**Kick-off: folding rollator**

We are starting a folding four-wheeled rollator: a wheeled walking frame with grips, brakes, a seat and a shopping bag. It is for people who can walk but tire or lose their balance. They use it at home and on pavements in all weather, and relatives lift it into cars. Plan for 20,000 a year.

**User and loads**
- Users weigh up to 130 kg. Take 1,300 N on the seat, also with all of it on the front or rear half.
- 500 N down on each grip, 450 N leaning back when seated, 5 kg in the bag.

**Size and mass**
- Open: at most 640 mm wide, for narrow doors. Folded: at most 280 mm wide, standing by itself, with the bag still on.
- At most 7.5 kg.
- Grip height adjustable at least from 770 to 890 mm, in steps of 30 mm or less.
- Seat at least 500 mm above the floor, so that weak legs can rise from it, and at least 320 mm clear in width.

**Use**
- It stays locked both open and folded, and one hand frees it.
- The user can slow it and park it without moving the hands off the grips. Grip and brake control together span at most 75 mm; hand force is at most 60 N.
- Parked, it holds the heaviest user, seated, on a 6 degree ramp.
- Sideways stability as in ISO 11199-2: no tipping on a 3.5 degree cross slope with 250 N on one grip.
- Wheels of at least 180 mm diameter, for outdoor ground. A user with weak arms must be able to get the front wheels up a kerb.

**Making**
Our own metalworking and plastics shop builds it. It has no composites line, and no furnace for heat-treating welded work; that has to be bought in.

**Design reasoning**

**What a sitter does to the frame**

The seat sets the worst loads. It has to fold, so cloth is the obvious surface, and cloth pulls sideways. With 60 mm of sag over a 380 mm span, 1,300 N pulls each side inward with 1,300 × 380 / (8 × 60) = 1,030 N, besides 650 N down: about 1,220 N in all. Sitting on the rear half moves that force back and twists whatever holds the seat. Sitting on the front half loads the front wheels most.

**Folding to 280 mm with a 320 mm seat**

A frame that folds front to back keeps its width, and a 320 mm seat alone exceeds 280 mm. So the two side frames must come together. Hinged struts between them would do that, but would need separate supports for the seat. I use a cross of two arms. Each turns low on one side frame and carries the seat rail of the other side.

The arms turn through 51.5 degrees. The frames' middle planes go from 114 mm apart to 448 mm, and the rails drop from 711 to 504 mm. Open, each rail lies on a sloped rest on its upright. A link from each upright to an arm keeps the frames upright in both positions.

One sprung hook locks both states. Open, it stands behind a catch on the front arm; folded, behind the centre bolt's head. A cord from a ring on the seat draws it down, so one pull frees the cross and lifts the seat.

**The cross under a rear-heavy sitter**

The arms are 24 x 4 mm tube in 6061. The load on a rail's rear half acts 97.5 mm behind the front arm: 1,220 N × 97.5 mm = 119 N m. At the catch's 6.2 mm hole the tube keeps about 700 mm³: 170 MPa. Aged metal yields at about 240 MPa, but metal beside a fresh weld bears only about 115. The arms and side frames are therefore welded in T4 and aged afterwards, which we must buy in.

The 12 mm centre bolt's hole would leave only about 380 mm³, and the arm would yield there. Pads welded on both faces restore about 1,300 mm³.

At the foot, 650 N acts 126 mm behind the arm. If the rests gave no help, the 10 mm shoulder bolt would bend with 82 N m: 82,000 / 98 = 840 MPa. That calls for class 12.9, which yields near 1,080 MPa.

**Side frames: two tubes and a casting**

Three directions meet above each front wheel: the vertical swivel, a rail falling at 21.5 degrees to the rear axle, and an upright leaning back 10 degrees. A one-piece composite frame would need a line that we don't have. Mitred tube would need a separate bearing housing and several crossing welds. A hollow A356 casting joins all three. Its spigots enter the 32 x 22 mm rail and the 46 x 28 mm upright and back their welds.

**Front wheels that carry most of the sitter**

The wheelbase is 449 mm. With the sitter on the front half of the seat, each caster takes about 560 N. Its axle trails the stem by 72 mm so that the wheel lines itself up, which bends the stem with 40 N m. Two 6001 bearings, 20 mm between centres, each take about 2,000 N, against a static rating near 2,400 N. The stem's retaining groove, 9 mm across, sees about 300 MPa, so the stem is hardened bolt steel. The fork is glass-filled nylon moulded round it.

The wheels are 210 mm, with foamed polyurethane tyres on nylon centres: air tyres would puncture. For kerbs, a ribbed pedal stands behind each rear axle, so that the foot helps to lift the front.

**Grips that cannot slip**

A friction clamp would depend on how hard a weak hand tightens it. Instead a 6 mm steel pin enters one of seven holes, 27 mm apart, in a 25 x 21 mm handle tube; 500 N shears the pin at 18 MPa. The tube's flat sides stop it turning. With the hand near the grip's rear end and the tube at full height, 500 N × 190 mm over the 860 mm³ left at a hole gives about 110 MPa.

**One lever and one wire for two brakes**

A separate parking control would need a second wire or a latch that the hand must find. I use a loop under each grip: fingers lift it to slow, the palm pushes it down to park. Both strokes turn the same crank through a roller and draw about 9 mm of the same wire. A cradle behind the cam's crest holds the loop down.

At the wheel, a rocking shoe stands 2.0 mm off the tread. Where it touches, its wire arm is 17 mm and its pressing arm 10 mm, so it multiplies the pull by 1.7.

**Processes at 20,000 a year**

- Tubes, seat rails, brackets, clamps and brake shoes are extruded and sawn, so each keeps one section along its length.
- The heads are gravity cast with cores, then machined at the bearing seats.
- Links, hook, strap arms and plates are stamped flat.
- Fork, wheel centres, collars, housings, loops and brake covers are moulded in glass-filled nylon, with draft and cored walls.
- Seat, bag and back strap are die cut and sewn.
- Bearings, screws, most pins, bushes, cable fittings and tape are bought.

**Order of assembly**

Weld the side frames and arms, age them, mask the seats and bores, and paint. Press in the bearings. Fit each front wheel in its fork while a nest holds the spacers, then push the stem into the head and lock it with its screw. Slide clips and brake covers on the rails, then fit pedals and rear wheels. Build the collars and handles. Join the arms, slide in the seat and cap the rails. Bolt the brace to the frames, and add links, hook and bag. Run the cables, set the shoes and fit the back strap.

**Check against the brief**

*Size and mass.* Open width is 568 mm and folded width 234 mm, both over the rear hub caps with the casters trailing: met. Folded, it stands on its four wheels with the bag on, 114 mm apart in front and 186 mm behind: met. Mass is 6.35 kg: met. The grips' tops go from 750 to 910 mm in steps of about 27 mm: met. The tube has seven scale marks, one for each setting: any higher up would never reach the collar.

*Seat.* Clear width is about 355 mm: met. Height is missed. The cloth is 517 mm up at the rails but about 25 mm longer than taut, and sags some 60 mm in the middle. I kept that length for the way the seat hangs when folded, so the cross with its foot brackets, its rests and the collars just above them must sit 500 − (517 − 60) = 43 mm higher, or more if a sitter stretches the cloth, with the grips left at their heights; the folded seat's room below the back strap has to be checked.

*Strength.* The metal parts worked out above bear the seat and grip loads once, the arms only if aged. Fatigue at their holes, grooves and welds has still to be worked out before release, and so have the heads, rails, uprights, rests and brackets. The seat cloth, the bag's cloth and tabs, forks, wheels and nylon handle parts are still to be tested. With all 5 kg on its front tabs, the bag bends each 10 mm shaft with 25 N × 138 mm, or 35 MPa of about 240: the shafts hold. For leaning back, the strap arms are S355 steel, with an estimated 235 MPa: to be tested.

*Locks.* Locking in both states and one-handed release: met as drawn, with the pull to be tested.

*Brakes.* Grip and loop span about 62 mm, so the fingers can slow the walker from the grip: met. Their force isn't shown: lifting draws the wire in 13 degrees of loop, parking in 18.5, so it must be worked out against the 60 N, and the cam's lifting flank made gentler if it is over. Parking from the grip is missed: the loop's pad lies about 75 mm below it, so the palm has to move down. Parking should take about 44 N, but the firmest tyre with the stiffest cable could need 63 N, over the 60 N allowed: missed in that case, and to be tested. Holding on the ramp is missed: 130 kg asks about 71 N of drag per wheel and I estimate 58 N. The shoes should hold a 75 kg sitter, at 42 N, if the tyres don't slide. For all three misses, parking needs a thumb lever at each grip, with its own wire to a pawl in a toothed ring on the rear wheel, which holds without squeezing the tyre. That costs the second wire I wanted to avoid, and the lever's force has to be worked out. A locked wheel can still slide: facing downhill, with the sitter mid-seat and so 108 mm behind the caster axles, each rear tyre carries only 1,300 × (108 − 500 × tan 6°) / (2 × 449) = 80 N of the weight, too little to grip with 71 N. The casters must stand further forward, by a distance still to be worked out. The adjuster needs resetting after about 0.3 mm of wear: how soon that comes must be tested, and the shoe given more stroke if it is soon.

*Stability.* Missed with the casters turned the worst way: an estimated 2.3 degrees, against 4.5 when they trail. The grips stand in the planes of the side frames, and a caster turned inward puts its contact 72 mm inside them. All four wheels must stand 20 mm further out, as 910 mm × (tan 3.5° − tan 2.3°) = 19 mm. That makes 608 mm open and 274 mm folded, and the heads, rear axles and wheel brakes must be worked out for the longer reach. With 1 mm to spare on an estimate, the tipping angle has to be tested. Leaning back can tip it over the casters: at full grip height the strap's middle is about 360 mm above the sagging seat, and 450 N × 360 mm = 162 N m exceeds the sitter's 1,300 N × 108 mm = 140 N m. The casters' place further forward must be worked out for this too.

*Outdoors.* 210 mm wheels: met. Kerb climbing and weather: to be tested. Only the bearings are sealed.

The model below still has the low seat, the old parking brake, the narrow track and the casters too far back. It can't be released until all four are changed.

design.py (build123d, millimetres) builds the pieces and their assembly, and ends with product, the parts list, where each made piece names the folder of its shop programs. Its other words: bodies: what moves as one, the first standing still; joins: how the copies of a body hold; joints: a tree, each at 0 in the pose drawn; stops: copies that meet at the end of a range; loops: pins that close a linkage; couples: gears, screws, belts and cables; followers: pushed along until they touch; rolls: how it runs on the floor; springs: their two ends; cables: drawn only; order: each copy with the way it comes from, and how far; show: about six seconds of the product at work; along: threaded on before the wire is fixed; slings: cloth or cord fast to two bodies; bends: pressed aside as the other moves; carries: the load of its use; yearly: how many are made in a year; spec: the ratings, loads, sizes and flows of such a product. Part 1 of 3:

FILE: design.py
"""Side-folding four-wheeled rollator, standing folded. It walks toward -x; its left side is at -y."""
from functools import cache
from itertools import pairwise
from math import asin, atan2, copysign, cos, degrees, dist, hypot, radians, sin, tan

from build123d import *


LEFT, RIGHT = SIDES = (-1, 1)
UP, DOWN, BACK, AHEAD = (0, 0, 1), (0, 0, -1), (1, 0, 0), (-1, 0, 0)
DRAFT, CAP_TIGHT = 0.6, 0.2  # push-in caps are so much larger than their seats
ON_FLOOR = (Align.CENTER, Align.CENTER, Align.MIN)

# Wheels
WHEEL_R, TYRE_W, TREAD_MARKS, TREAD_DEPTH = 105, 34, 6, 1.2  # marks in a quarter of each shoulder
TREAD = [[(-6.3, 12.5), (-0.5, 5.8), (6.3, 3.4)], [(-6.3, 11), (1, 11.2), (6.7, 6)]]  # their two lines: angle along, distance from the middle
RIM_R, RIM_BORE, RIM_W, RIM_FLANGE = 88, 80, 30, 3
CROWN_R, SHOULDER_R = 22, 9
SPOKES, SPOKE_W, SPOKE_GROOVE, SPOKE_WEB = 3, 12.5, 7.5, 3
HUB_R, HUB_W, HUB_SPACER, CAP_SEAT = 14, 34, 10, 23
BEARING_608, BEARING_6001 = (8, 12.5, 22, 7), (12, 17.1, 28, 8)  # bore, inner ring, outside, width
AXLE_D, TRAIL, REAR_X, REAR_OUT = 8, 72, 521, 36
BEARING_OUT = HUB_SPACER / 2 + BEARING_608[3]

# Casters
NECK_Z, NECK_D, SEAT_DEPTH = 222, 36, 28
FORK_TOP, FORK_W, FORK_GAP, FORK_ARCH, FORK_RIB = 220.5, 53, 44, 111, 2.5
FORK_RIB_EDGE = [(-4, 196), (18, 184), (29, 172), (63.5, 126), (73, 114), (90, 113)]  # a rib runs inside each leg's rear edge
STEM_D, STEM_IN, STEM_COLLAR = BEARING_6001[0], 22, 16
GROOVE_D, GROOVE_W, KEEPER_Z, KEEPER_L = 9, 5.5, NECK_Z + 16, 20  # the caster screw's tip stands in the stem's groove
KEEPER_X, SPACER_Z, SPACER_HOLE = GROOVE_D / 2 + 0.3 + KEEPER_L, NECK_Z + BEARING_6001[3], 5.5
KEEPER_TURN = 15  # it is turned inward, so that drill, tap and key pass the arch's tail
KEEPER = Rot(0, 0, -KEEPER_TURN) * Pos(KEEPER_X, 0, KEEPER_Z) * Rot(0, 90, 0)
NECK_BORES = [(BEARING_6001[2] - 0.015, SEAT_DEPTH), (22, SEAT_DEPTH + 2)]  # diameter, depth: the N7 seat of the 6001 bearings, and room above it

HALF = 57
RAIL_H, RAIL_W, RAIL_WALL, RAIL_SLOPE, RAIL_FRONT, RAIL_TAIL = 32, 22, 3, 21.5, -376, 26
RAIL = Pos(REAR_X, 0, WHEEL_R) * Rot(0, RAIL_SLOPE, 0)
LEAN, POST_L, POST_W, POST_WALL, POST_SHIFT, POST_FOOT, POST_TOP = 10, 46, 28, 2.5, 5, -236, -4.5
POST = Pos(154.5, 0, 533) * Rot(0, LEAN, 0)
CAST_WALL, PAD_OUT, BRACKET_THREAD = 3.5, 17, 14
RAIL_SPIGOT, POST_SPIGOT, WELD_V, PLUG_PLAY = 30, 6, 1.5, 0.3  # the head enters each tube and backs its weld, which fills a V
PEDAL_SCREW, COVER_SCREW, CLIP_AT = -42, -130, -362

# Cross brace
FOOT_X, FOOT_Y, FOOT_Z, CROSS_Z, SEAT_Z, OPEN = 101, 24, 262, 487, 711, 51.5
ARM_D, ARM_WALL, ARM_BEND, ARM_TAIL, ARM_KNEE, ARM_JOG = 24, 4, 48, 10.5, 316, 45
CROSS_PAD_L, CROSS_PAD_W, CROSS_T, THRUST_T, WAVE_T = 48, 22, 28.5, 2.5, 0.5  # CROSS_T: an arm with both its pads
CENTRE_BOLT, FOOT_BOLT = (12, 60, 10, 16, 18, 9), (10, 75, 8, 13, 16, 7)  # ISO 7379: diameter and length of shoulder, thread and head
WASHER_T, LINK_T, LINK_W, PLAY = 1.6, 3, 14, 0.2
FRONT_ARM_X = 130
REAR_ARM_X = FRONT_ARM_X + CROSS_T + THRUST_T
ARM_FACE = FRONT_ARM_X - ARM_D / 2
BRACKET_T, BRACKET_PITCH, BRACKET_SCREW_Z, BUSH_D, BUSH_FLANGE, FOOT_WASHER_T = 4, 27, 276, 12, 1, 4
BRACKET_L = FOOT_BOLT[1] - ARM_D - 2 * BUSH_FLANGE - PLAY
BRACKET_X = FOOT_X - ARM_D / 2 - BUSH_FLANGE - BRACKET_L
BRACKET_SCREWS = [BRACKET_X + (BRACKET_L + k * BRACKET_PITCH) / 2 for k in (-1, 1)]
REST_L, LINK_Y, LINK_Z = REAR_ARM_X - FRONT_ARM_X + ARM_D, 35, 467
NOTCH_W, NOTCH_GAP = 16, 3  # each rest is notched under the weld between arm and seat rail

# Fold hook: points are inward and up from the left link's bolt
HOOK_T, HOOK_DROP, HOOK_BARB, CATCH_Z = 3, 27, 35, SEAT_Z - 31
HOOK_STOP, HOOK_SPRING_EYE, HOOK_CORD_EYE, STOP_D, STOP_L, STOP_IN = (-4, -14), (-19, 2), (-8, 14), 3, 25, 10.5
HOOK_SPRING = (0.6, 5, 15, 17.3, dist(HOOK_STOP, HOOK_SPRING_EYE) - STOP_D / 2)

# Seat and bag
SEAT_X, SEAT_L, SEAT_RAIL_D, CAP_T, CLOTH = 85, 190, 24, 3.5, 1
SEAT_HANG, SEAT_CLOTH, TAPE_W, TAPE_T = 190, SEAT_L - 0.6, 15, 0.3
ROD_D, ROD_UP, ROD_GROOVE, ROD_SLIT, SEAT_HEM = 3, 8.1, 5.8, 2.8, 12  # the hem ends so far below the rail's middle
SHAFT_D, SHAFT_BORE, SHAFT_DOWN, SHAFT_IN, SHAFT_TAIL, SHAFT_PIN = 10, 13, 2.4, 24, 5, 3
SHAFT_KNEE, SHAFT_DROOP, SHAFT_REACH, SHAFT_BEND = 52, 15, 134, 40
SHAFT_Z = SEAT_Z - SHAFT_DOWN
FRONT_CAP, REAR_CAP = (SHAFT_IN, SHAFT_IN + CAP_T), (9, 10.5)  # length of plug and of bore
TAB_W, TAB_T, TAB_RIVETS, TAB_L, TAB_HOLE = 14, 1.5, (15, 27), 34, 4.1
BAG_BEND, BAG_FOOT, BAG_FRONT, BAG_REAR, BAG_LAP = 1, 104, (85, 300), (249, 291), 8
GUSSETS = {"front": (91, 60, 82, 278, 165), "rear": (27.5, 40, 87, 290, 225)}  # the floor's turn up to it, slope of its foot, reach, height, height of its mesh
PLEAT, PLEAT_R = 48, 2.5
BAG = Pos(-88, 0, 355) * Rot(0, -12.5, 0)

# Handle height
TUBE_L, TUBE_W, TUBE_R, TUBE_T = 25, 21, 6, 2.5
STEP, STEPS_DOWN, STEPS_UP, TICK_L, TICK_W, TICK_DEPTH = 27, 4, 2, 6, 1, 0.3
HOUSING_AT, SOCKET, RIVET_UP, RIVET_HOLE, STOPPER_T, GATE_ROOM = 236, 31, 13, 4.1, 4, 1
OVERRUN = 2  # the handle's stops stand so far past its first and last holes
PLUG_H, SNAP_W, SNAP_UP, SNAP_HOLE, BARB = 12, 8, 22, 6.2, 0.8  # the stopper snaps into a hole across the tube
TRAVEL_DOWN, TRAVEL_UP = STEPS_DOWN * STEP + OVERRUN, STEPS_UP * STEP + OVERRUN
TUBE_FOOT, TUBE_TOP = POST_FOOT + POST_SPIGOT + TRAVEL_DOWN + STOPPER_T, HOUSING_AT + SOCKET
COLLAR_H, COLLAR_W, COLLAR_RIM, COLLAR_BACK, COLLAR_BOSS, COLLAR_SCREW, REFLECTOR_T = 46, 35, 2.5, 31.5, -18.5, -36, 1.5
PRISM_PITCH, PIVOT_SEAT = 3, 3.9  # the seat of the 4 mm pivot pins in nylon
ROCKER_W, ROCKER_PIVOT, PIN_LIFT = 14, (37, -27), 4.6
PIN_D, PIN_AT, PIN_TIP, PIN_L, ROCKER_SPRING = 6, -12, 9, 31.5, (30, -37, 10)
TUBE_HOLES = [PIN_AT + k * STEP for k in range(-STEPS_UP, STEPS_DOWN + 1)]
TICKS = [3 + k * STEP for k in range(-STEPS_UP, STEPS_DOWN + 1)]

# Handles
HANDLE, LEG = Pos((POST * Pos(0, 0, HOUSING_AT)).position), Rot(0, LEAN, 0)
HOUSING_L, HOUSING_W, ELBOW_TOP, ELBOW_LOW, SEAM = 34, 28, 101, 59.5, ((50, 59), (27, 101))
GRIP_Z, GRIP_R, GRIP_STRETCH, HORN_WALL, KEEL_T = 74.5, 15.5, 0.3, 3.6, 4.6
HORN = [(17, 97, 7.5, 26.4, 18.2), (78, 87.5, 9.5, 26, 19.4), (148, 87, 12, 25.4, 20.8)]  # x, top, its corners, width outside and inside
FERRULE_Z, LOOP_W, LOOP_T = 47, 12, 4.4
LOOP_PIVOT, CRANK_PIVOT, FOLLOWER, NIPPLE = (4.5, 38.5), (-4.5, 70), (6.7, 66.3), (-7.2, 47)
ROLLER_D, NIPPLE_D, NIPPLE_L, CRANK_W, LOOP_SLOT = 8, 4, 12, 8, (32.5, 70)
BRAKE, PARK, CRANK_PULL, CRANK_T = 13, -24, 24, 1.5
CAM = [(BRAKE + 2, CRANK_PULL + 2), (BRAKE, CRANK_PULL - 1), (0, 0), (PARK + 5.5, CRANK_PULL - 1), (PARK, CRANK_PULL - 3), (PARK - 2, CRANK_PULL - 2)]  # loop angle, crank angle
LOOP_EYE = [(42, 39.5, 10), (43, 19, 12), (121, -34, 14), (135, -8, 40), (138, 28, 12)]

# Wheel brakes
COVER_FRONT, COVER_REAR, COVER_T, WIRE_OUT, BOSS_END = -166, -109.5, 2.5, 17.5, -139.5
SHOE_PIVOT, SHOE_EYE, SHOE_NOSE, SHOE_NOSE_R, SHOE_H, SHOE_T, SHOE_HOLE = (-117.5, 34), (-112.5, WIRE_OUT), (-110.5, 43.5), 4.5, 19, 4.5, 5
SHOE_BOSS, BARREL_D = 4.5, 5
SHOE_FACE = SHOE_EYE[0] - SHOE_BOSS
SHOE_MID = degrees(atan2(SHOE_EYE[0] - SHOE_PIVOT[0], SHOE_PIVOT[1] - SHOE_EYE[1]))  # half way through its swing
HEIGHT_SPRING = (0.7, 6, 5, 13, ROCKER_SPRING[2])  # wire, outside, coils, free and fitted length
BRAKE_SPRING = (0.8, 8, 9, 30, SHOE_FACE - BOSS_END)
SPACERS = {"hub": (8.2, 12, HUB_SPACER), "fork": (8.2, 12, FORK_GAP / 2 - BEARING_OUT - 0.1), "axle": (8.2, 12, REAR_OUT - RAIL_W / 2 - BEARING_OUT),
           "stem": (24, 27, SEAT_DEPTH - 2 * BEARING_6001[3]), "roller": (3.1, ROLLER_D, CRANK_W - 2 * CRANK_T - 0.2)}  # bore, outside, length

# Back strap
CLAMP_H, CLAMP_REACH, CLAMP_EAR, CLAMP_SCREWS = 26, -30, (-1, 5, 7, 11), ((-24, -7), (-24, -19))
STRAP_SCREWS, STRAP_ARM_T, PLATE_T, STRAP_T, BINDING_T, BINDING_W = ((-38, 44.5), (-42.5, 33.5)), 3, 1.5, 4, 1, 9
STRAP_Y = HALF - CLAMP_EAR[3] + BINDING_T + STRAP_T / 2
STRAP = HANDLE * Pos((STRAP_SCREWS[0][0] + STRAP_SCREWS[1][0]) / 2, 0, (STRAP_SCREWS[0][1] + STRAP_SCREWS[1][1]) / 2) * Rot(0, -9, 0)
STRAP_END, STRAP_NOSE_X, STRAP_NOSE_R, STRAP_NOSE_H = 24, -181, 86, 88


# Sketching aids

def turned(point, angle, about=(0, 0)):
    x, y, a = point[0] - about[0], point[1] - about[1], radians(angle)
    return about[0] + x * cos(a) - y * sin(a), about[1] + x * sin(a) + y * cos(a)


def leaned(point):
    """A point given across and along the handle tube, in upright axes."""
    return turned(point, -LEAN)


def outline(corners):
    """A face through corners (x, y) or (x, y, radius)."""
    face = Face(Wire.make_polygon([c[:2] for c in corners]))
    face = face if face.normal_at().Z > 0 else -face
    for c in corners:
        if len(c) > 2:
            face = face.fillet_2d(c[2], [face.vertices().sort_by_distance(c[:2])[0]])
    return face


def mirrored(half):
    return [*half, *[(a, -b, *radius) for a, b, *radius in half[::-1] if b]]


def course(rolls):
    """A band runs from roll to roll (x, y, radius; + turns left): its heading onto each roll, and its turn there."""
    ways = [degrees(atan2(b[1] - a[1], b[0] - a[0]) - asin((b[2] - a[2]) / dist(a[:2], b[:2]))) for a, b in pairwise(rolls)]
    ways = [ways[0], *ways, ways[-1]]
    return [(a, (b - a) % copysign(360, roll[2] or 1)) for roll, (a, b) in zip(rolls, pairwise(ways))]


def on_roll(roll, way, left=0):
    return Vector(*turned((roll[0], roll[1] - roll[2] + left), way, roll[:2]))


def band(rolls, thick, left=0):
    """The section of such a band."""
    edges, ends = [], []
    for off in (left - thick / 2, left + thick / 2):
        arcs = [[on_roll(roll, way + turn * f, off) for f in (0, 0.5, 1)] for roll, (way, turn) in zip(rolls, course(rolls))]
        edges += [Edge.make_three_point_arc(*a) for a, roll in zip(arcs, rolls) if roll[2]]
        edges += [Edge.make_line(a[2], b[0]) for a, b in pairwise(arcs)]
        ends.append((arcs[0][0], arcs[-1][2]))
    return Face(Wire(edges + [Edge.make_line(*pair) for pair in zip(*ends)]))


def slot(a, b, width):
    with BuildSketch() as sketch:
        SlotCenterPoint((Vector(a) + Vector(b)) / 2, b, width)
    return sketch.face()


def oval(a, b, power):
    """A superellipse: power 2 is an ellipse, 5 nearly a rectangle."""
    spots = [turned((0, 1), 11.25 * k) for k in range(32)]
    return Face(Wire(Edge.make_spline([Vector(a * x, b * y) / (abs(x) ** power + abs(y) ** power) ** (1 / power) for x, y in spots], periodic=True, parameters=list(range(33)))))


def handed(part, side):
    """Handed pieces are drawn for the right side."""
    return part if side == RIGHT else part.mirror(Plane.XZ)


def spun(profile):
    with BuildPart() as part:
        with BuildSketch(Plane.XZ):
            add(outline(profile))
        revolve(axis=Axis.Z)
    return part.part


def make_ring(bore, outside, length):
    """Spacers, washers and bearing rings."""
    return spun([(bore / 2, 0), (outside / 2, 0), (outside / 2, length), (bore / 2, length)])


def make_spring(wire, outside, coils, free, fitted):
    return make_ring(outside - 2 * wire, outside, fitted)


# Wheels and casters

RIM_BED = [(RIM_R, RIM_W / 2 - RIM_FLANGE), (RIM_BORE + 3.4, RIM_W / 2 - RIM_FLANGE - 0.6), (RIM_BORE + 2.6, 0)]  # keys the tyre


@cache
def make_wheel_centre():
    seat = BEARING_608[2] / 2 - 0.04
    with BuildPart() as wheel:
        add(spun(mirrored([(HUB_R - 1, RIM_W / 2), (RIM_R, RIM_W / 2), *RIM_BED])))
        with BuildSketch(Plane.XY.offset(RIM_W / 2)) as windows:
            Circle(RIM_BORE)
            Circle(HUB_R, mode=Mode.SUBTRACT)
            with PolarLocations(RIM_BORE / 2, SPOKES):
                Rectangle(RIM_BORE + 5, SPOKE_W, mode=Mode.SUBTRACT)
            fillet(windows.vertices(), 2.5)
        cuts = [extrude(amount=-RIM_W / 2, taper=2, mode=Mode.PRIVATE)]
        with BuildSketch(Plane.XY.offset(RIM_W / 2)):
            with PolarLocations((RIM_BORE + HUB_R) / 2, SPOKES):
                RectangleRounded(RIM_BORE - HUB_R, SPOKE_GROOVE, 2)
        cuts += [extrude(amount=(SPOKE_WEB - RIM_W) / 2, taper=1, mode=Mode.PRIVATE)]
        add(cuts + [cut.mirror(Plane.XY) for cut in cuts], mode=Mode.SUBTRACT)
        side = [(HUB_R - 0.1, RIM_W / 2), (HUB_R - 0.3, HUB_W / 2), (CAP_SEAT / 2, HUB_W / 2), (CAP_SEAT / 2 - 0.1, BEARING_OUT), (seat, BEARING_OUT - 1),
                (seat, HUB_SPACER / 2), (seat - 0.8, HUB_SPACER / 2), (seat - 0.9, 0)]
        add(spun(mirrored(side)))
    return wheel.part


def tyre_body(under=0):
    crown = (WHEEL_R - CROWN_R, 0)
    blend = degrees(asin((TYRE_W / 2 - SHOULDER_R) / (CROWN_R - SHOULDER_R)))
    x, z = turned((WHEEL_R - SHOULDER_R, 0), blend, crown)
    edge, side = turned((WHEEL_R - under, 0), blend, crown), [(RIM_R, RIM_W / 2 - under / 2), *RIM_BED]
    with BuildPart() as tyre:
        with BuildSketch(Plane.XZ):
            with BuildLine():
                ThreePointArc(mirrored([edge, (WHEEL_R - under, 0)]))
                for s in (1, -1):
                    ThreePointArc([(r, s * h) for r, h in (edge, (x, z + SHOULDER_R - under), side[0])])
                Polyline(mirrored(side))
            make_face()
        revolve(axis=Axis.Z)
    return tyre.part


def tread_radius(z):
    return WHEEL_R - CROWN_R + (CROWN_R ** 2 - z * z) ** 0.5


@cache
def make_tyre(swell=0):
    """Each quarter of the tread is drawn by one segment of the mould."""
    with BuildPart() as quarter:
        with BuildSketch(Plane.YZ.offset(RIM_R / 2)):
            for k in range(TREAD_MARKS):
                angle, line = (k + 0.5) * 90 / TREAD_MARKS - 45, TREAD[k % 2]
                low, high = ([(tread_radius(z + up) * sin(radians(angle + along)), z + up) for along, z in line] for up in (-1.7, 1.7))
                with BuildLine():
                    ThreePointArc(low), ThreePointArc(high), Line(low[0], high[0]), Line(low[2], high[2])
                make_face()
        extrude(amount=WHEEL_R)
        add(tyre_body(TREAD_DEPTH), mode=Mode.SUBTRACT)
        Cylinder(RIM_R + 7, TYRE_W, mode=Mode.SUBTRACT)
    with BuildPart() as tyre:
        add(tyre_body(-swell))
        with PolarLocations(0, 4):
            add([quarter.part, Rot(180, 0, 0) * quarter.part], mode=Mode.SUBTRACT)
    return tyre.part


def make_hub_cap():
    seat = (CAP_SEAT + CAP_TIGHT) / 2
    return spun([(0, 7), (13, 7, 2.5), (13.3, 0), (seat, 0), (seat - 0.04, -3), (seat - 0.3, -4), (10, -4), (9.8, 5.2), (0, 5.2)])


def fork_gap():
    """The room between the fork's legs; it widens downward."""
    with BuildPart() as gap:
        with BuildSketch(Plane.XZ):
            with Locations((TRAIL, WHEEL_R - 40)):
                SlotOverall(2 * FORK_ARCH + 80, 2 * FORK_ARCH, rotation=90)
        extrude(amount=FORK_W, both=True)
        with BuildSketch(Plane.YZ.offset(TRAIL)):
            add(outline([(s * (FORK_GAP / 2 - up * tan(radians(DRAFT))), WHEEL_R + up) for s in (1, -1) for up in (-60, 120)[::s]]))
        extrude(amount=2 * FORK_ARCH, both=True, mode=Mode.INTERSECT)
        fillet([e for f in gap.faces().sort_by(SortBy.AREA)[-2:] for e in f.edges() if e.center().Z > WHEEL_R - 50], 15)
        with BuildSketch(Plane(Pos(0, FORK_RIB - FORK_GAP / 2, WHEEL_R) * Rot(90 - DRAFT, 0, 0) * Pos(0, -WHEEL_R))):
            add(outline([*FORK_RIB_EDGE, (90, FORK_TOP), (-4, FORK_TOP)]))
        rib = extrude(amount=2 * FORK_RIB, mode=Mode.SUBTRACT)
        mirror(rib, Plane.XZ, mode=Mode.SUBTRACT)
    return gap.part


FORK_ROWS = [(FORK_TOP, 0, 17.5, 17.5, 2), (208, 1, 17.8, 18.5, 2.2), (192, 5, 21.5, 22.8, 3.2), (173, 12, 24, 25.3, 5.5), (150, 30.5, 21.5, 25.7, 8),
             (126, 53, 17.5, 26.1, 8), (108, 69, 14, FORK_W / 2, 8), (99, 73, 10.5, FORK_W / 2, 7), (94, 74, 5, FORK_W / 2, 7)]  # z, x, half length, half width, fullness
FORK_POCKET = [(FORK_TOP - 4, 0, 13.2, 13.4, 2), (206, 0.6, 14, 14.8, 2.1), (192, 2.5, 16.2, 18.6, 2.6), (165, 6, 20, 21, 3.2)]


def fork_pocket():
    """The crown is cored out round the stem's boss"""
    with BuildPart() as pocket:
        loft([Pos(x, 0, z) * oval(a, b, power) for z, x, a, b, power in FORK_POCKET], ruled=True)
        with BuildSketch(Plane.XY.offset(FORK_TOP - STEM_IN - 3)):
            Circle(STEM_D / 2 + 3.6)
            Rectangle(50, 2.2)
            Rectangle(2.2, 50)
        extrude(amount=STEM_IN + 3, taper=-DRAFT, mode=Mode.SUBTRACT)
    return pocket.part


@cache
def make_fork():
    with BuildPart() as fork:
        loft([Pos(x, 0, z) * oval(a, b, power) for z, x, a, b, power in FORK_ROWS])
        add([fork_gap(), fork_pocket(), make_stem()], mode=Mode.SUBTRACT)
        with BuildSketch(Plane.XZ.offset(FORK_GAP / 2 - 3)):
            add(outline([(5, 166, 4), (14, 174, 4), (56, 123, 2.5), (51, 119, 2.5)]))
        window = extrude(amount=12, taper=-4, mode=Mode.SUBTRACT)
        mirror(window, Plane.XZ, mode=Mode.SUBTRACT)
        with Locations((TRAIL, 0, WHEEL_R)):
            Cylinder(AXLE_D / 2 + 0.1, 2 * FORK_W, rotation=(90, 0, 0), mode=Mode.SUBTRACT)
    return fork.part

def stem_profile(stock=0, groove=True):
    r, top = STEM_D / 2, NECK_Z + SEAT_DEPTH + 1
    low, high = KEEPER_Z - GROOVE_W / 2, KEEPER_Z + GROOVE_W / 2
    notch = [(r + stock, low), (GROOVE_D / 2, low), (GROOVE_D / 2, high), (r + stock, high)] if groove else []
    return [(0, FORK_TOP - STEM_IN), (r, FORK_TOP - STEM_IN), (r, FORK_TOP), (STEM_COLLAR / 2, FORK_TOP), (STEM_COLLAR / 2, NECK_Z), (r + stock, NECK_Z),
            *notch, (r + stock, top - 0.8), (r - 0.6, top), (0, top)]


def make_stem_spacer():
    """Between the outer rings; the caster screw passes through it"""
    with BuildPart() as spacer:
        add(make_ring(*SPACERS["stem"]))
        with Locations(Pos(0, 0, KEEPER_Z - SPACER_Z) * Rot(0, 90, 0)):
            Cylinder(SPACER_HOLE / 2, NECK_D, align=ON_FLOOR, mode=Mode.SUBTRACT)
    return spacer.part


def make_stem():
    """Knurled where the fork is moulded round it"""
    return spun(stem_profile())

# Side frames

def head_lofts(wall=0):
    """The arch from the caster neck to the rail, and the root of the upright."""
    rail = [(RAIL * Pos(RAIL_FRONT - back, 0, 0)).position for back in (8, WELD_V)]
    arch = [(0, NECK_Z, 90, NECK_D + 0.4, NECK_D), (0, 229, 90, NECK_D + 0.4, NECK_D), (1, 242.5, 80, 38, NECK_D), (9.2, 259.5, 49, 42, 35), (32, 270, 12, 38, 33), (62, 272, 0, 38, 32), (98, 269, -10, 41, 32),
            (132, 258, -20, 39, 29), (rail[0].X, rail[0].Z, -RAIL_SLOPE, RAIL_H + 0.6, RAIL_W + 0.8), (rail[1].X, rail[1].Z, -RAIL_SLOPE, RAIL_H, RAIL_W)]  # x, z, heading, depth, width
    root = [(0, POST_L, POST_W), (-10, POST_L + 1.5, POST_W), (-22, POST_L + 8, POST_W - 0.5), (-34, POST_L + 18, POST_W - 3)]  # along the upright, length, width
    rail_step, post_step = (2 * tube + PLUG_PLAY if wall else 0 for tube in (RAIL_WALL, POST_WALL))  # the hollow narrows into each spigot
    with BuildPart() as a:
        for k, (x, z, heading, depth, width) in enumerate(arch):
            less = 2 * wall + rail_step * (k > 7) if k > 2 or not wall else NECK_D - BEARING_6001[2] + 3
            with BuildSketch(Plane(Pos(x, 0, z) * Rot(0, 90 - heading, 0))):
                SlotOverall(depth - less, width - less)
        loft()
    with BuildPart() as b:
        for along, length, width in root:
            with BuildSketch(Plane(POST * Pos(POST_SHIFT, 0, POST_FOOT - WELD_V + along))):
                less = 2 * wall + post_step * max(0, 1 + along / 22)
                SlotOverall(length - less, width - less)
        loft()
    return a.part, b.part


def head_spigots(wall=0):
    with BuildPart() as spigots:
        for place, length, width, tube, reach in ((RAIL * Pos(RAIL_FRONT, 0, 0) * Rot(0, 90, 0), RAIL_H, RAIL_W, RAIL_WALL, RAIL_SPIGOT),
                                                  (POST * Pos(POST_SHIFT, 0, POST_FOOT), POST_L, POST_W, POST_WALL, POST_SPIGOT)):
            inside = 2 * (tube + wall) + PLUG_PLAY
            for along, less in ((-WELD_V, inside if wall else 0), (0, inside), (reach, inside)):
                with BuildSketch(Plane(place).offset(along)):
                    SlotOverall(length - less, width - less)
            loft(ruled=True)
    return spigots.part


def keeper_boss():
    """It widens toward the die's parting, and ends there"""
    with BuildPart() as boss:
        with BuildSketch(Plane(KEEPER)):
            add(outline([(-6.2, 10), (-5.5, -5.5, 5), (5.5, -5.5, 5), (6.2, 10)]))
        extrude(amount=NECK_D / 2 - 4 - KEEPER_X)
        split(bisect_by=Plane.XZ)
    return boss.part


@cache
def head_outside():
    with BuildPart() as head:
        add(head_lofts())
        fillet(head.edges(Select.NEW), 7)
        with BuildSketch(Plane.XZ.offset(PAD_OUT)):
            with Locations((BRACKET_X + BRACKET_L / 2, 271)):
                RectangleRounded(BRACKET_L, 24, 4)
        extrude(amount=-9, taper=-3)
        add(keeper_boss())
        add(head_spigots())
    return head.part


@cache
def head_hollow():
    """It turns into the arch only above the bearings' shoulder"""
    relief, floor = NECK_BORES[1]
    with BuildPart() as hollow:
        add([*head_lofts(CAST_WALL), head_spigots(CAST_WALL)])
        with Locations((0, 0, NECK_Z + SEAT_DEPTH - 8)):
            Box(120, NECK_D, 11.5, align=ON_FLOOR, mode=Mode.SUBTRACT)
            Cylinder(relief / 2 - 1, 13, align=ON_FLOOR)
        with Locations(*[(x, 0, BRACKET_SCREW_Z) for x in BRACKET_SCREWS]):
            with Locations((0, 0, -6)):
                Box(12, 40, 30, align=ON_FLOOR, mode=Mode.SUBTRACT)
    return hollow.part


@cache
def head_casting():
    return head_outside() - head_hollow()


@cache
def make_head():
    with BuildPart() as head:
        add(head_casting())
        with Locations((0, 0, NECK_Z)):
            for d, depth in NECK_BORES:
                Cylinder(d / 2, depth, align=ON_FLOOR, mode=Mode.SUBTRACT)
        with Locations(*[Pos(x, -PAD_OUT, BRACKET_SCREW_Z) * Rot(90, 0, 0) for x in BRACKET_SCREWS]):
            Hole(3, BRACKET_THREAD)
            Hole(2.5, BRACKET_THREAD + 4)
        with Locations(KEEPER):
            Hole(2.5, KEEPER_L)
    return head.part


def make_rail():
    with BuildPart() as rail:
        with BuildSketch(Plane.YZ.offset(RAIL_FRONT)):
            SlotOverall(RAIL_H, RAIL_W, rotation=90)
            offset(amount=-RAIL_WALL, mode=Mode.SUBTRACT)
        extrude(amount=RAIL_TAIL - RAIL_FRONT)
        with BuildSketch(Plane.XZ):
            Circle(AXLE_D / 2 + 0.1)
            with Locations((PEDAL_SCREW, 0)):
                Circle(2.5)
        extrude(amount=RAIL_W, both=True, mode=Mode.SUBTRACT)
        with Locations((COVER_SCREW, 0, -RAIL_H / 2)):
            Cylinder(1.4, 8, mode=Mode.SUBTRACT)
    return rail.part


def make_upright():
    with BuildPart() as upright:
        with BuildSketch(Plane((POST_SHIFT, 0, POST_FOOT))):
            SlotOverall(POST_L, POST_W)
            offset(amount=-POST_WALL, mode=Mode.SUBTRACT)
        extrude(amount=POST_TOP - POST_FOOT)
        for way, along, d in ((1, PIN_AT, PIN_D + 0.5), (-1, COLLAR_SCREW, 4)):
            with Locations((POST_SHIFT + way * POST_L / 2, 0, along)):
                Cylinder(d / 2, 10, rotation=(0, 90, 0), mode=Mode.SUBTRACT)
    return upright.part


def opened(up):
    """Where a point of an arm, so far above the centre bolt, stands when open: inward of its side frame, and its height."""
    centre = turned((FOOT_Y, CROSS_Z - FOOT_Z), -OPEN)
    point = turned((-FOOT_Y, up), OPEN)
    return HALF - FOOT_Y + centre[0] + point[0], FOOT_Z + centre[1] + point[1]


def link_misfit(up):
    pivot = (HALF - LINK_Y, LINK_Z)
    return dist(pivot, (HALF - FOOT_Y, CROSS_Z + up)) ** 2 - dist(pivot, opened(up)) ** 2


LINK_TOP = CROSS_Z + link_misfit(0) / (link_misfit(0) - link_misfit(1))  # the frames stand upright both folded and open
LINK_L = dist((LINK_Y, LINK_Z), (FOOT_Y, LINK_TOP))
LINK_X = [ARM_FACE - WASHER_T - LINK_T, ARM_FACE + REST_L + WASHER_T]  # the left link lies ahead of its arm, the right one behind
HOOK_X = LINK_X[0] - PLAY - WASHER_T - HOOK_T
HOOK = Plane((HOOK_X, -LINK_Y, LINK_Z), x_dir=(0, 1, 0), z_dir=BACK).location


def rest_section():
    """The open seat rail lies on the slope; the link turns in the hole"""
    x, z = opened(SEAT_Z - CROSS_Z)
    (x0, z0), (x1, z1) = (turned((x + along, z - SEAT_RAIL_D / 2), -30, (x, z)) for along in (-2, 2.3))
    with BuildSketch() as section:
        add(outline([(POST_W / 2, LINK_Z + 11, 0.5), (POST_W / 2, LINK_Z - 19, 0.5), (HALF - LINK_Y - 1, LINK_Z - 19, 2), (x1, LINK_Z - 1, 4), (x1, z1, 0.5), (x0, z0),
                     (x0 - 3, z0, 1), (x0 - 3, LINK_Z + 17, 4)]))
        with Locations((HALF - LINK_Y, LINK_Z)):
            Circle(3.1, mode=Mode.SUBTRACT)
    return section.face()


REST_PIN = (HALF - LINK_Y + HOOK_STOP[0], LINK_Z + HOOK_STOP[1])
NOTCH_X, NOTCH_Z = (ARM_D - REST_L) / 2, opened(SEAT_Z - CROSS_Z)[1] - SEAT_RAIL_D / 2 - NOTCH_GAP


def make_rest():
    """On the left side the hook's stop pin stands in the small hole"""
    with BuildPart() as rest:
        add(make_profile(rest_section(), REST_L))
        with Locations(Pos(-REST_L / 2, *REST_PIN) * Rot(0, -90, 0)):
            Hole(STOP_D / 2, STOP_IN + 1)
        with Locations((NOTCH_X, 0, NOTCH_Z)):
            Box(NOTCH_W, 2 * HALF, SEAT_RAIL_D, align=ON_FLOOR, mode=Mode.SUBTRACT)
    return rest.part


def bracket_section():
    """From the head's pad inward to the eye in which the arm's bolt turns."""
    with BuildSketch() as section:
        add(outline([(PAD_OUT, 257, 1), (PAD_OUT + BRACKET_T, 257), (HALF - FOOT_Y, FOOT_Z - 5), (HALF - FOOT_Y, FOOT_Z + 3),
                     (PAD_OUT + BRACKET_T, FOOT_Z + 3, 2), (PAD_OUT + BRACKET_T, 284, 1.5), (PAD_OUT, 284, 1)]))
        with Locations((HALF - FOOT_Y, FOOT_Z)):
            Circle(BUSH_D / 2 + 2.5)
            Circle(BUSH_D / 2, mode=Mode.SUBTRACT)
    return section.face()


def make_profile(section, length):
    with BuildPart() as profile:
        with BuildSketch(Plane.YZ):
            add(section)
        extrude(amount=length / 2, both=True)
    return profile.part


def make_bracket():
    with BuildPart() as bracket:
        add(make_profile(bracket_section(), BRACKET_L))
        with Locations(*[(x - sum(BRACKET_SCREWS) / 2, PAD_OUT, BRACKET_SCREW_Z) for x in BRACKET_SCREWS]):
            Cylinder(3.3, 12, rotation=(90, 0, 0), mode=Mode.SUBTRACT)
    return bracket.part


def pedal_pockets():
    """Cored from below"""
    with BuildPart() as pockets:
        for x, length, roof in ((39, 20, 11.4), (59, 15, 11.8), (76, 14, 13.2), (92, 13.5, 14.8)):
            with BuildSketch(Plane((x, 0, roof))):
                RectangleRounded(length, RAIL_W - 6.5, 2)
            extrude(amount=-50, taper=-DRAFT)
    return pockets.part


@cache
def make_pedal():
    tread = [(RAIL_TAIL, 14.5), (60, 14.5), (100, 19)]
    with BuildPart() as pedal:
        with BuildSketch(Plane.XZ):
            add(outline([(RAIL_TAIL, -14.6), (42, -14, 40), (103, 8, 4), (*tread[2], 4), (*tread[1], 80), tread[0]]))
        extrude(amount=RAIL_W / 2, both=True, taper=1)
        fillet([e for f in pedal.faces().filter_by(Axis.Y) for e in f.edges() if e.center().X > RAIL_TAIL + 1], 3)
        with BuildSketch(Plane.XZ):
            with Locations(*[(x, 14.2 + max(0, x - 60) * 0.11) for x in range(32, 97, 5)]):
                Circle(1.5)
        extrude(amount=RAIL_W / 2 - 2.5, both=True, taper=1)
        add(pedal_pockets(), mode=Mode.SUBTRACT)
        with BuildPart():  # the plug, which also backs the rail's walls at the axle
            with BuildSketch(Plane.YZ.offset(RAIL_TAIL + 1)):
                SlotOverall(RAIL_H - 2 * RAIL_WALL - PLUG_PLAY, RAIL_W - 2 * RAIL_WALL - PLUG_PLAY, rotation=90)
            extrude(amount=PEDAL_SCREW - 9 - RAIL_TAIL)
            with BuildSketch(Plane.XZ.offset(1.7)):
                with Locations(((PEDAL_SCREW + RAIL_TAIL) / 2 - 6.3, 0)):
                    Rectangle(RAIL_TAIL - PEDAL_SCREW + 12, 19)
                Circle(7.5, mode=Mode.SUBTRACT)
                with Locations((PEDAL_SCREW, 0)):
                    Circle(5, mode=Mode.SUBTRACT)
            flute = extrude(amount=9, taper=-1, mode=Mode.SUBTRACT)
            mirror(flute, Plane.XZ, mode=Mode.SUBTRACT)
            with Locations(Rot(90, 0, 0), Rot(-90, 0, 0)):
                Cone(AXLE_D / 2 + 0.15, AXLE_D / 2 + 0.3, RAIL_W / 2, align=ON_FLOOR, mode=Mode.SUBTRACT)
            with Locations((PEDAL_SCREW, 0, 0)):
                Cylinder(1.9, RAIL_W, rotation=(90, 0, 0), mode=Mode.SUBTRACT)
    return pedal.part


# Cross brace

def arm_path(side):
    """Corners of the arm whose top is on this side."""
    x, y = (FRONT_ARM_X if side == LEFT else REAR_ARM_X), side * FOOT_Y
    return [(FOOT_X, -y, FOOT_Z - ARM_TAIL), (FOOT_X, -y, ARM_KNEE), (x, -y, CROSS_Z - ARM_JOG), (x, y, CROSS_Z + ARM_JOG), (x, y, SEAT_Z - 5)]


def arm_holes(side):
    """Place along x, y, z and diameter; the last is the notch for the seat rail."""
    x, y, _ = arm_path(side)[-1]
    catch = [(x, y, CATCH_Z, 6.2)] * (side == LEFT)
    return [(FOOT_X, -y, FOOT_Z, FOOT_BOLT[0] + 0.1), (x, 0, CROSS_Z, CENTRE_BOLT[0] + 0.1), (x, y, LINK_TOP, 6.2), *catch, (x, y, SEAT_Z, SEAT_RAIL_D)]


def make_arm(side):
    with BuildPart() as arm:
        with BuildLine():
            FilletPolyline(arm_path(side), radius=ARM_BEND)
        with BuildSketch(Plane(arm_path(side)[0])):
            Circle(ARM_D / 2)
            Circle(ARM_D / 2 - ARM_WALL, mode=Mode.SUBTRACT)
        sweep()
        for *at, d in arm_holes(side):
            with Locations(tuple(at)):
                Cylinder(d / 2, ARM_D + 4, rotation=(0, 90, 0), mode=Mode.SUBTRACT)
    return arm.part


def cross_pad_section():
    with BuildSketch() as section:
        add(outline(mirrored([(CROSS_T / 2, CROSS_PAD_W / 2, 2), (ARM_D / 2 - 5, CROSS_PAD_W / 2, 0.5)])))
        Circle(ARM_D / 2, mode=Mode.SUBTRACT)
    return section.face()


def make_cross_pad():
    """Welded on both faces of each arm: makes up for the centre bolt's hole, and gives its washers a flat seat"""
    with BuildPart() as pad:
        extrude(cross_pad_section(), CROSS_PAD_L / 2, both=True)
        Cylinder(CENTRE_BOLT[0] / 2 + 0.05, 2 * CROSS_T, rotation=(0, 90, 0), mode=Mode.SUBTRACT)
    return pad.part


def make_plate(face, holes, thick):
    """A flat piece with holes (x, y, diameter)."""
    with BuildPart() as plate:
        extrude(Face(face.outer_wire(), [Wire.make_circle(d / 2, Plane((x, y, 0))) for x, y, d in holes]), thick, dir=(0, 0, 1))
    return plate.part


def make_link():
    return make_plate(slot((0, 0), (LINK_L, 0), LINK_W), [(0, 0, 6.2), (LINK_L, 0, 6.2)], LINK_T)


def make_hook():
    """Folded, it springs up behind the centre bolt's head; open, behind the catch on the front arm. Both push it down by its ramp as they come"""
    x, z = opened(CATCH_Z - CROSS_Z)
    catch, room = (x - HALF + LINK_Y, z - LINK_Z), CENTRE_BOLT[4] / 2 + 2 * PLAY
    barb = [turned((hypot(*catch) + room + off, 0), HOOK_BARB) for off in (4, -4)]
    with BuildSketch() as face:
        add(outline([(-27, 2, 5), (-11, -22, 6), (14, -20, 15), (48, -7, 40), (82, 3, 2.5), (*barb[0], 2), barb[1], (34, 9), (-10, 22, 5)]))
        SlotArc(Edge.make_three_point_arc(*[turned(catch, a) for a in (0, 20, 40)]), 2 * room, mode=Mode.SUBTRACT)
        SlotArc(Edge.make_three_point_arc(*[turned(HOOK_STOP, 1 + f * (HOOK_DROP - 2)) for f in (0, 0.5, 1)]), STOP_D + 0.5, mode=Mode.SUBTRACT)
        with Locations(HOOK_SPRING_EYE, HOOK_CORD_EYE):
            Circle(1.6, mode=Mode.SUBTRACT)
        Circle(3.1, mode=Mode.SUBTRACT)
    with BuildPart() as hook:
        extrude(face.face(), HOOK_T, dir=UP)
    return hook.part


def seat_rail_section():
    with BuildSketch() as section:
        Circle(SEAT_RAIL_D / 2)
        with Locations((0, -SHAFT_DOWN)):
            Circle(SHAFT_BORE / 2, mode=Mode.SUBTRACT)
        with Locations((0, ROD_UP)):  # groove for the seat's hem; the slit passes its two plies, but not the rod
            Circle(ROD_GROOVE / 2, mode=Mode.SUBTRACT)
            Rectangle(ROD_SLIT, 5, align=(Align.CENTER, Align.MIN), mode=Mode.SUBTRACT)
        fillet(section.vertices().filter_by_position(Axis.Y, ROD_UP + 1, SEAT_RAIL_D), 0.5)
    return section.face()


def make_rail_cap(plug, bore):
    """Closes the groove. The front one is also the bush in which the bag shaft turns."""
    seat = (SHAFT_BORE + CAP_TIGHT) / 2
    with BuildPart() as cap:
        with BuildSketch():
            Circle(SEAT_RAIL_D / 2 + CLOTH + 0.1)
        extrude(amount=CAP_T, taper=2)
        fillet(cap.edges().group_by(Axis.Z)[-1], 1.5)
        with Locations((0, -SHAFT_DOWN, 0)):
            add(spun([(0, 0), (seat, 0), (seat, -6), (seat - 0.28, -plug), (0, -plug)]))
            with Locations((0, 0, -plug)):
                Cone(SHAFT_D / 2 + 0.47, SHAFT_D / 2 + 0.18, bore, align=ON_FLOOR, mode=Mode.SUBTRACT)
    return cap.part


# Seat, bag and back strap

PLY = CLOTH + TAPE_T
SEAT_RAIL_ROLL, SEAT_FOLD = (FOOT_Y, SEAT_Z, SEAT_RAIL_D / 2 + 0.1 + PLY + CLOTH / 2), (0, SEAT_Z - SEAT_HANG, -2)
SEAT_FALL = course([SEAT_RAIL_ROLL, SEAT_FOLD])[0][0]


def on_fall(down, left=0):
    """A point of the seat's right fall, so far down the cloth from the rail."""
    return tuple(on_roll(SEAT_RAIL_ROLL, SEAT_FALL, left) + turned((down, 0), SEAT_FALL))[:2]


def seat_rolls():
    """Each edge goes into the rail's groove, right round the rod and out again under itself; two rows of stitches close this sleeve."""
    rail, lip = SEAT_RAIL_ROLL, (FOOT_Y - 2.5, SEAT_Z + 11.1, 1.5 + PLY)
    hem = [(*on_fall(SEAT_HEM, PLY), 0), *[(y, z, PLY - r) for y, z, r in (rail, lip)]]
    half = [*hem, (FOOT_Y, SEAT_Z + ROD_UP, (ROD_D + CLOTH) / 2 + TAPE_T), lip, rail]
    return [*half, SEAT_FOLD, *[(-y, z, r) for y, z, r in half[::-1]]]


def make_seat():
    return make_profile(band(seat_rolls(), CLOTH), SEAT_CLOTH)


def make_seat_tape():
    """Sewn under the seat's front and rear edges; it goes round both rods with the cloth."""
    rolls = seat_rolls()
    y, z, _ = on_roll(rolls[2], course(rolls)[3][0])
    return make_profile(band([(y, z, 0), *rolls[3:-3], (-y, z, 0)], TAPE_T, PLY / 2), TAPE_W)


def seat_face():
    """The outer face of the seat's left fall, at the pull strap: x along the rail, y up the cloth."""
    y, z = on_fall(0, CLOTH / 2)
    return Pos(0, -y, z) * Rot(-SEAT_FALL, 0, 0)


PULL_W, PULL_WIRE, RING_W, RING_H, RING_CORNER, RING_BOW, RING_BUTT = 20, 2.5, 28, 22, 3, 13, 0.2
PULL_EYE = PULL_WIRE / 2 + CLOTH + 0.05
PULL_ROLLS = [(42, CLOTH / 2, 0), (0, PULL_EYE, CLOTH / 2 - PULL_EYE), (3.6, CLOTH * 3.02, CLOTH * 1.5), (26, CLOTH * 1.52, 0)]


def make_pull_strap():
    return make_profile(band(PULL_ROLLS, CLOTH), PULL_W)


def make_pull_ring():
    with BuildPart() as ring:
        with BuildLine():
            add(outline([(s * RING_W / 2, y, r) for s in (1, -1) for y, r in ((0, RING_CORNER), (-RING_H, RING_BOW))[::s]]).edges())
        with BuildSketch(Plane.YZ):
            Circle(PULL_WIRE / 2)
        sweep()
        Box(RING_BUTT, 2 * PULL_WIRE, 2 * PULL_WIRE, mode=Mode.SUBTRACT)
    return ring.part


SHAFT_PIN_X = SEAT_X + SHAFT_IN + PLAY + SHAFT_PIN / 2
SHAFT_START = SHAFT_PIN_X + SHAFT_TAIL
SHAFT_NOSE = Pos(SHAFT_KNEE, 0, SHAFT_Z) * Rot(0, -SHAFT_DROOP, 0)
SHAFT_PATH = [(SHAFT_START, 0, SHAFT_Z), SHAFT_NOSE.position, (SHAFT_NOSE * Pos(-SHAFT_REACH, 0, 0)).position]
TABS = [Pos(SEAT_X - CAP_T - PLAY - TAB_W / 2, 0, SHAFT_Z), SHAFT_NOSE * Pos(-112, 0, 0)]


def make_bag_shaft():
    with BuildPart() as shaft:
        with BuildLine():
            FilletPolyline(SHAFT_PATH, radius=SHAFT_BEND)
        with BuildSketch(Plane.YZ.offset(SHAFT_START)):
            with Locations((0, SHAFT_Z)):
                Circle(SHAFT_D / 2)
        sweep()
        with Locations((SHAFT_PIN_X, 0, SHAFT_Z)):  # a cross pin behind the front cap keeps it in the rail
            Cylinder(SHAFT_PIN / 2, 2 * SHAFT_D, mode=Mode.SUBTRACT)
    return shaft.part


def make_shaft_tip():
    r = SHAFT_D / 2 - 0.3  # stretched over the shaft
    return spun([(0, 3), (7.3, 3, 4.5), (7.5, -10), (r + 0.11, -10), (r, 0), (0, 0)])


BAG_Y = FOOT_Y + SHAFT_D / 2 - CLOTH / 2
TAB_ROLLS = [(SHAFT_D / 2 + TAB_T / 2, -TAB_L, 0), (0, 0, SHAFT_D / 2 + TAB_T / 2), (SHAFT_D / 2 - 2 * CLOTH - TAB_T - 1.5, -9.5, -(TAB_T / 2 + 1.5)),
             (SHAFT_D / 2 - 2 * CLOTH - TAB_T / 2, -TAB_L, 0)]

def make_bag_tab():
    with BuildPart() as tab:
        add(make_profile(band(TAB_ROLLS, TAB_T), TAB_W))
        with Locations(*[(0, 0, -down) for down in TAB_RIVETS]):
            Cylinder(TAB_HOLE / 2, 20, rotation=(90, 0, 0), mode=Mode.SUBTRACT)
    return tab.part


def mesh(corners):
    room, pitch = outline(corners), 8
    spots = [(pitch * (i + j % 2 / 2), pitch * 0.87 * j) for i in range(12) for j in range(36)]
    return [(x, y, 4.5) for x, y in spots if room.is_inside((x, y))]

@cache
def bag_panels():
    """The right half of the bag: the panel that each hangs on, the ends of its fold, its angle, corners and holes. The floor turns up at both ends, under the gussets."""
    edge = BAG_Y - BAG_BEND - CLOTH / 2
    into_side = (BAG * Pos(0, 0, BAG_BEND + CLOTH)).inverse()
    rivets = [(into_side * tab * Pos(0, 0, -down)).position for tab in TABS for down in TAB_RIVETS]
    side = [(0, 0), (BAG_FOOT, 0), BAG_REAR, (229, 301), (207, 305, 4), (186, 283, 14), (122, 283, 10), (116, 303, 4), BAG_FRONT]
    ends = [(turn, [(0, 0), (edge - 1, 0), (edge - 1, reach / cos(radians(slope))), (0, reach / cos(radians(slope)))], []) for turn, slope, reach, *_ in GUSSETS.values()]
    return [(None, None, None, 0, [(2, 0), (BAG_FOOT - 2, 0), (BAG_FOOT - 2, edge), (2, edge)], []),
            (0, (0, edge), (BAG_FOOT, edge), 90, side, [(p.X, p.Z, TAB_HOLE) for p in rivets]),
            (0, (2, 0), (2, edge - 1), *ends[0]),
            (0, (BAG_FOOT - 2, edge - 1), (BAG_FOOT - 2, 0), *ends[1])]


def bag_hinges(lay):
    """Each panel's fold line and the panel's own place; lay(angle) leads from the one to the other."""
    places = [(Pos(), Pos())]
    for parent, a, b, angle, *_ in bag_panels()[1:]:
        hinge = places[parent][1] * Pos(*a) * Rot(0, 0, degrees(atan2(b[1] - a[1], b[0] - a[0])))
        places.append((hinge, hinge * lay(angle)))
    return places


def fold_ends(angle, corners):
    return (2, BAG_FOOT - 2) if angle == 90 else (corners[0][0], corners[1][0])


def make_bag():
    up, solids = BAG_BEND + CLOTH, []
    for (hinge, place), (_, _, _, angle, corners, holes) in zip(bag_hinges(lambda a: Pos(0, 0, up) * Rot(a, 0, 0) * Pos(0, 0, -up)), bag_panels()):
        solids.append(place * make_plate(outline(corners), holes, CLOTH))
        if angle:
            start, end = fold_ends(angle, corners)
            edge = Face(Wire.make_polygon([(start, 0, 0), (end, 0, 0), (end, 0, CLOTH), (start, 0, CLOTH)]))
            solids.append(hinge * Solid.revolve(edge, angle, Axis((0, 0, up), (1, 0, 0))))
    with BuildPart() as bag:
        add(solids + [solid.mirror(Plane.XZ) for solid in solids])
    return bag.part


def gusset_place(end):
    """In the bag: x points out of it, z runs up the pleats."""
    turn, slope, *_ = GUSSETS[end]
    root = Pos(2, 0, BAG_BEND + CLOTH) * Rot(0, 0, 180) if end == "front" else Pos(BAG_FOOT - 2, 0, BAG_BEND + CLOTH)
    return root * Rot(0, -turn, 0) * Pos(0, 0, -BAG_BEND) * Rot(0, slope, 0)


def gusset_rolls(end, start):
    """Four pleats, with room for the hanging seat between the middle two."""
    reach, y = GUSSETS[end][2], BAG_Y - CLOTH
    half = [(start, y, 0), *[(reach - k % 2 * PLEAT, y - (2 * k + 1) * PLEAT_R, PLEAT_R if k % 2 else -PLEAT_R) for k in range(4)]]
    return [*half, *[(x, -y, r) for x, y, r in half[::-1]]]


def gusset_wing(end):
    """The outer leaf of a gusset, which laps on the bag's side and reaches up to the tab's rivets: its outline and holes."""
    _, slope, reach, top, net = GUSSETS[end]
    corner, tab, out = (BAG_FRONT, TABS[1], -1) if end == "front" else (BAG_REAR, TABS[0], 1)
    on_tab = lambda x, down: tuple(((BAG * gusset_place(end)).inverse() * tab * Pos(out * x, 0, -down)).position)[::2]
    corner = (gusset_place(end).inverse() * Pos(corner[0], 0, corner[1] + BAG_BEND + CLOTH)).position
    seam, foot = (lambda z, off: (corner.X * z / corner.Z + off, z)), (lambda x, up=0: (x, x * tan(radians(slope)) + up))
    rim = 5 / cos(radians(slope))
    ear = [on_tab(TAB_W / 2, TAB_RIVETS[0] - 5.5), on_tab(-TAB_W / 2, TAB_RIVETS[0] - 5.5), on_tab(-TAB_W / 2, TAB_L)]
    holes = mesh([foot(14, rim), foot(reach - 6, rim), (reach - 6, net), seam(net, 6)]) + [(*on_tab(0, down), TAB_HOLE) for down in TAB_RIVETS]
    return outline([foot(3), foot(reach), (reach, top), *ear, seam(top - 60, -BAG_LAP), seam(10, -BAG_LAP)]), holes


def make_gusset(end):
    """Front and rear walls of the bag. The pleats are sewn down on the floor, and fan out above it as the walker opens."""
    _, slope, reach, top, _ = GUSSETS[end]
    inner, rise = reach - PLEAT, tan(radians(slope))
    with BuildPart() as gusset:
        extrude(band(gusset_rolls(end, reach - 1), CLOTH), top, dir=UP)
        with BuildSketch(Plane.XZ):
            add(outline([(inner - 5, 0), (reach + 5, 0), (reach + 5, reach * rise), (reach, reach * rise), (inner, inner * rise), (inner - 5, inner * rise)]))
        extrude(amount=BAG_Y, both=True, mode=Mode.SUBTRACT)
        wing = make_plate(*gusset_wing(end), CLOTH)
        add([flat(side, BAG_Y - CLOTH / 2, CLOTH) * wing for side in SIDES])
    return gusset.part


STRAP_ROLLS = [(STRAP_END, STRAP_Y, 0), (-16, STRAP_Y + 100, -100), (STRAP_NOSE_X, 3, STRAP_NOSE_R), (STRAP_NOSE_X, -3, STRAP_NOSE_R), (-16, -STRAP_Y - 100, -100), (STRAP_END, -STRAP_Y, 0)]
STRAP_HOLES = [(p.X, p.Z) for p in ((STRAP.inverse() * HANDLE * Pos(x, 0, z)).position for x, z in STRAP_SCREWS)]


def strap_edge(inset=0):
    """The strap's upper edge from the side, from its end toward the nose."""
    return [(-16, STRAP_END - inset), (-70, 29.5 - inset), (-140, 39 - inset), (STRAP_NOSE_X - 23, STRAP_NOSE_H / 2 - inset)]


def strap_side(inset=0):
    edge, nose = strap_edge(inset), STRAP_NOSE_X - 2 * STRAP_NOSE_R
    with BuildSketch() as side:
        with BuildLine():
            Spline(edge, tangents=((-1, 0), (-1, 0)))
            Polyline(edge[-1], (nose, edge[-1][1]), (nose, 0))
            if inset:
                Line(edge[0], (edge[0][0], 0))
            else:
                Line(edge[0], (-0.5, STRAP_END))
                CenterArc((-0.5, 0), STRAP_END, 0, 90)
            mirror(about=Plane.XZ)
        make_face()
    return side.face()


def strap_cut(binding):
    with BuildSketch() as cut:
        add(strap_side())
        if binding:  # the upper half of the rim
            add(strap_side(BINDING_W), mode=Mode.SUBTRACT)
            split(bisect_by=Plane.ZX)
            add(slot(*[(x, abs(z)) for x, z in STRAP_HOLES], 4.1), mode=Mode.SUBTRACT)
        else:
            with Locations(*STRAP_HOLES):
                Circle(2.2, mode=Mode.SUBTRACT)
    return cut.face()


def make_strap(thick=STRAP_T, left=0):
    """The padded strap; with left, the binding on its inner or outer face."""
    with BuildPart() as strap:
        with BuildSketch():
            add(band(STRAP_ROLLS, thick, left=left))
        extrude(amount=STRAP_NOSE_H, both=True)
        with BuildSketch(Plane.XZ):
            add(strap_cut(left))
        extrude(amount=2 * STRAP_NOSE_R, both=True, mode=Mode.INTERSECT)
    return strap.part


def clamp_section():
    a, *_, d = CLAMP_EAR
    with BuildSketch() as section:
        with Locations((1, 0)):
            RectangleRounded(HOUSING_L + 2, HOUSING_W + 2, 10)
        add(outline([(0, a), (CLAMP_REACH, a, 1), (CLAMP_REACH, d, 1), (0, d)]))
        RectangleRounded(TUBE_L, TUBE_W, TUBE_R, mode=Mode.SUBTRACT)
    return section.face()


def make_clamp():
    with BuildPart() as clamp:
        extrude(clamp_section(), CLAMP_H / 2, both=True)
        with Locations((CLAMP_REACH, CLAMP_EAR[1], 0)):  # the slit
            Box(-CLAMP_REACH, CLAMP_EAR[2] - CLAMP_EAR[1], CLAMP_H, align=(Align.MIN, Align.MIN, Align.CENTER), mode=Mode.SUBTRACT)
        with Locations(*[(x, 0, z + CLAMP_H / 2) for x, z in CLAMP_SCREWS]):
            Cylinder(2.15, HOUSING_W, rotation=(90, 0, 0), mode=Mode.SUBTRACT)
    return clamp.part


def make_strap_arm():
    corners = [(-19.7, -23, 5), (-15, 4, 12), (-27, 26, 30), (-31, 55, 7), (-46, 52, 7), (-52, 30, 12), (-34, 2, 30), (-32.5, -21, 5)]
    return make_plate(outline(corners), [(*p, 4.3) for p in (*STRAP_SCREWS, *map(leaned, CLAMP_SCREWS))], STRAP_ARM_T)


def make_strap_plate():
    return make_plate(slot(*STRAP_SCREWS, 12), [(*p, 4.3) for p in STRAP_SCREWS], PLATE_T)
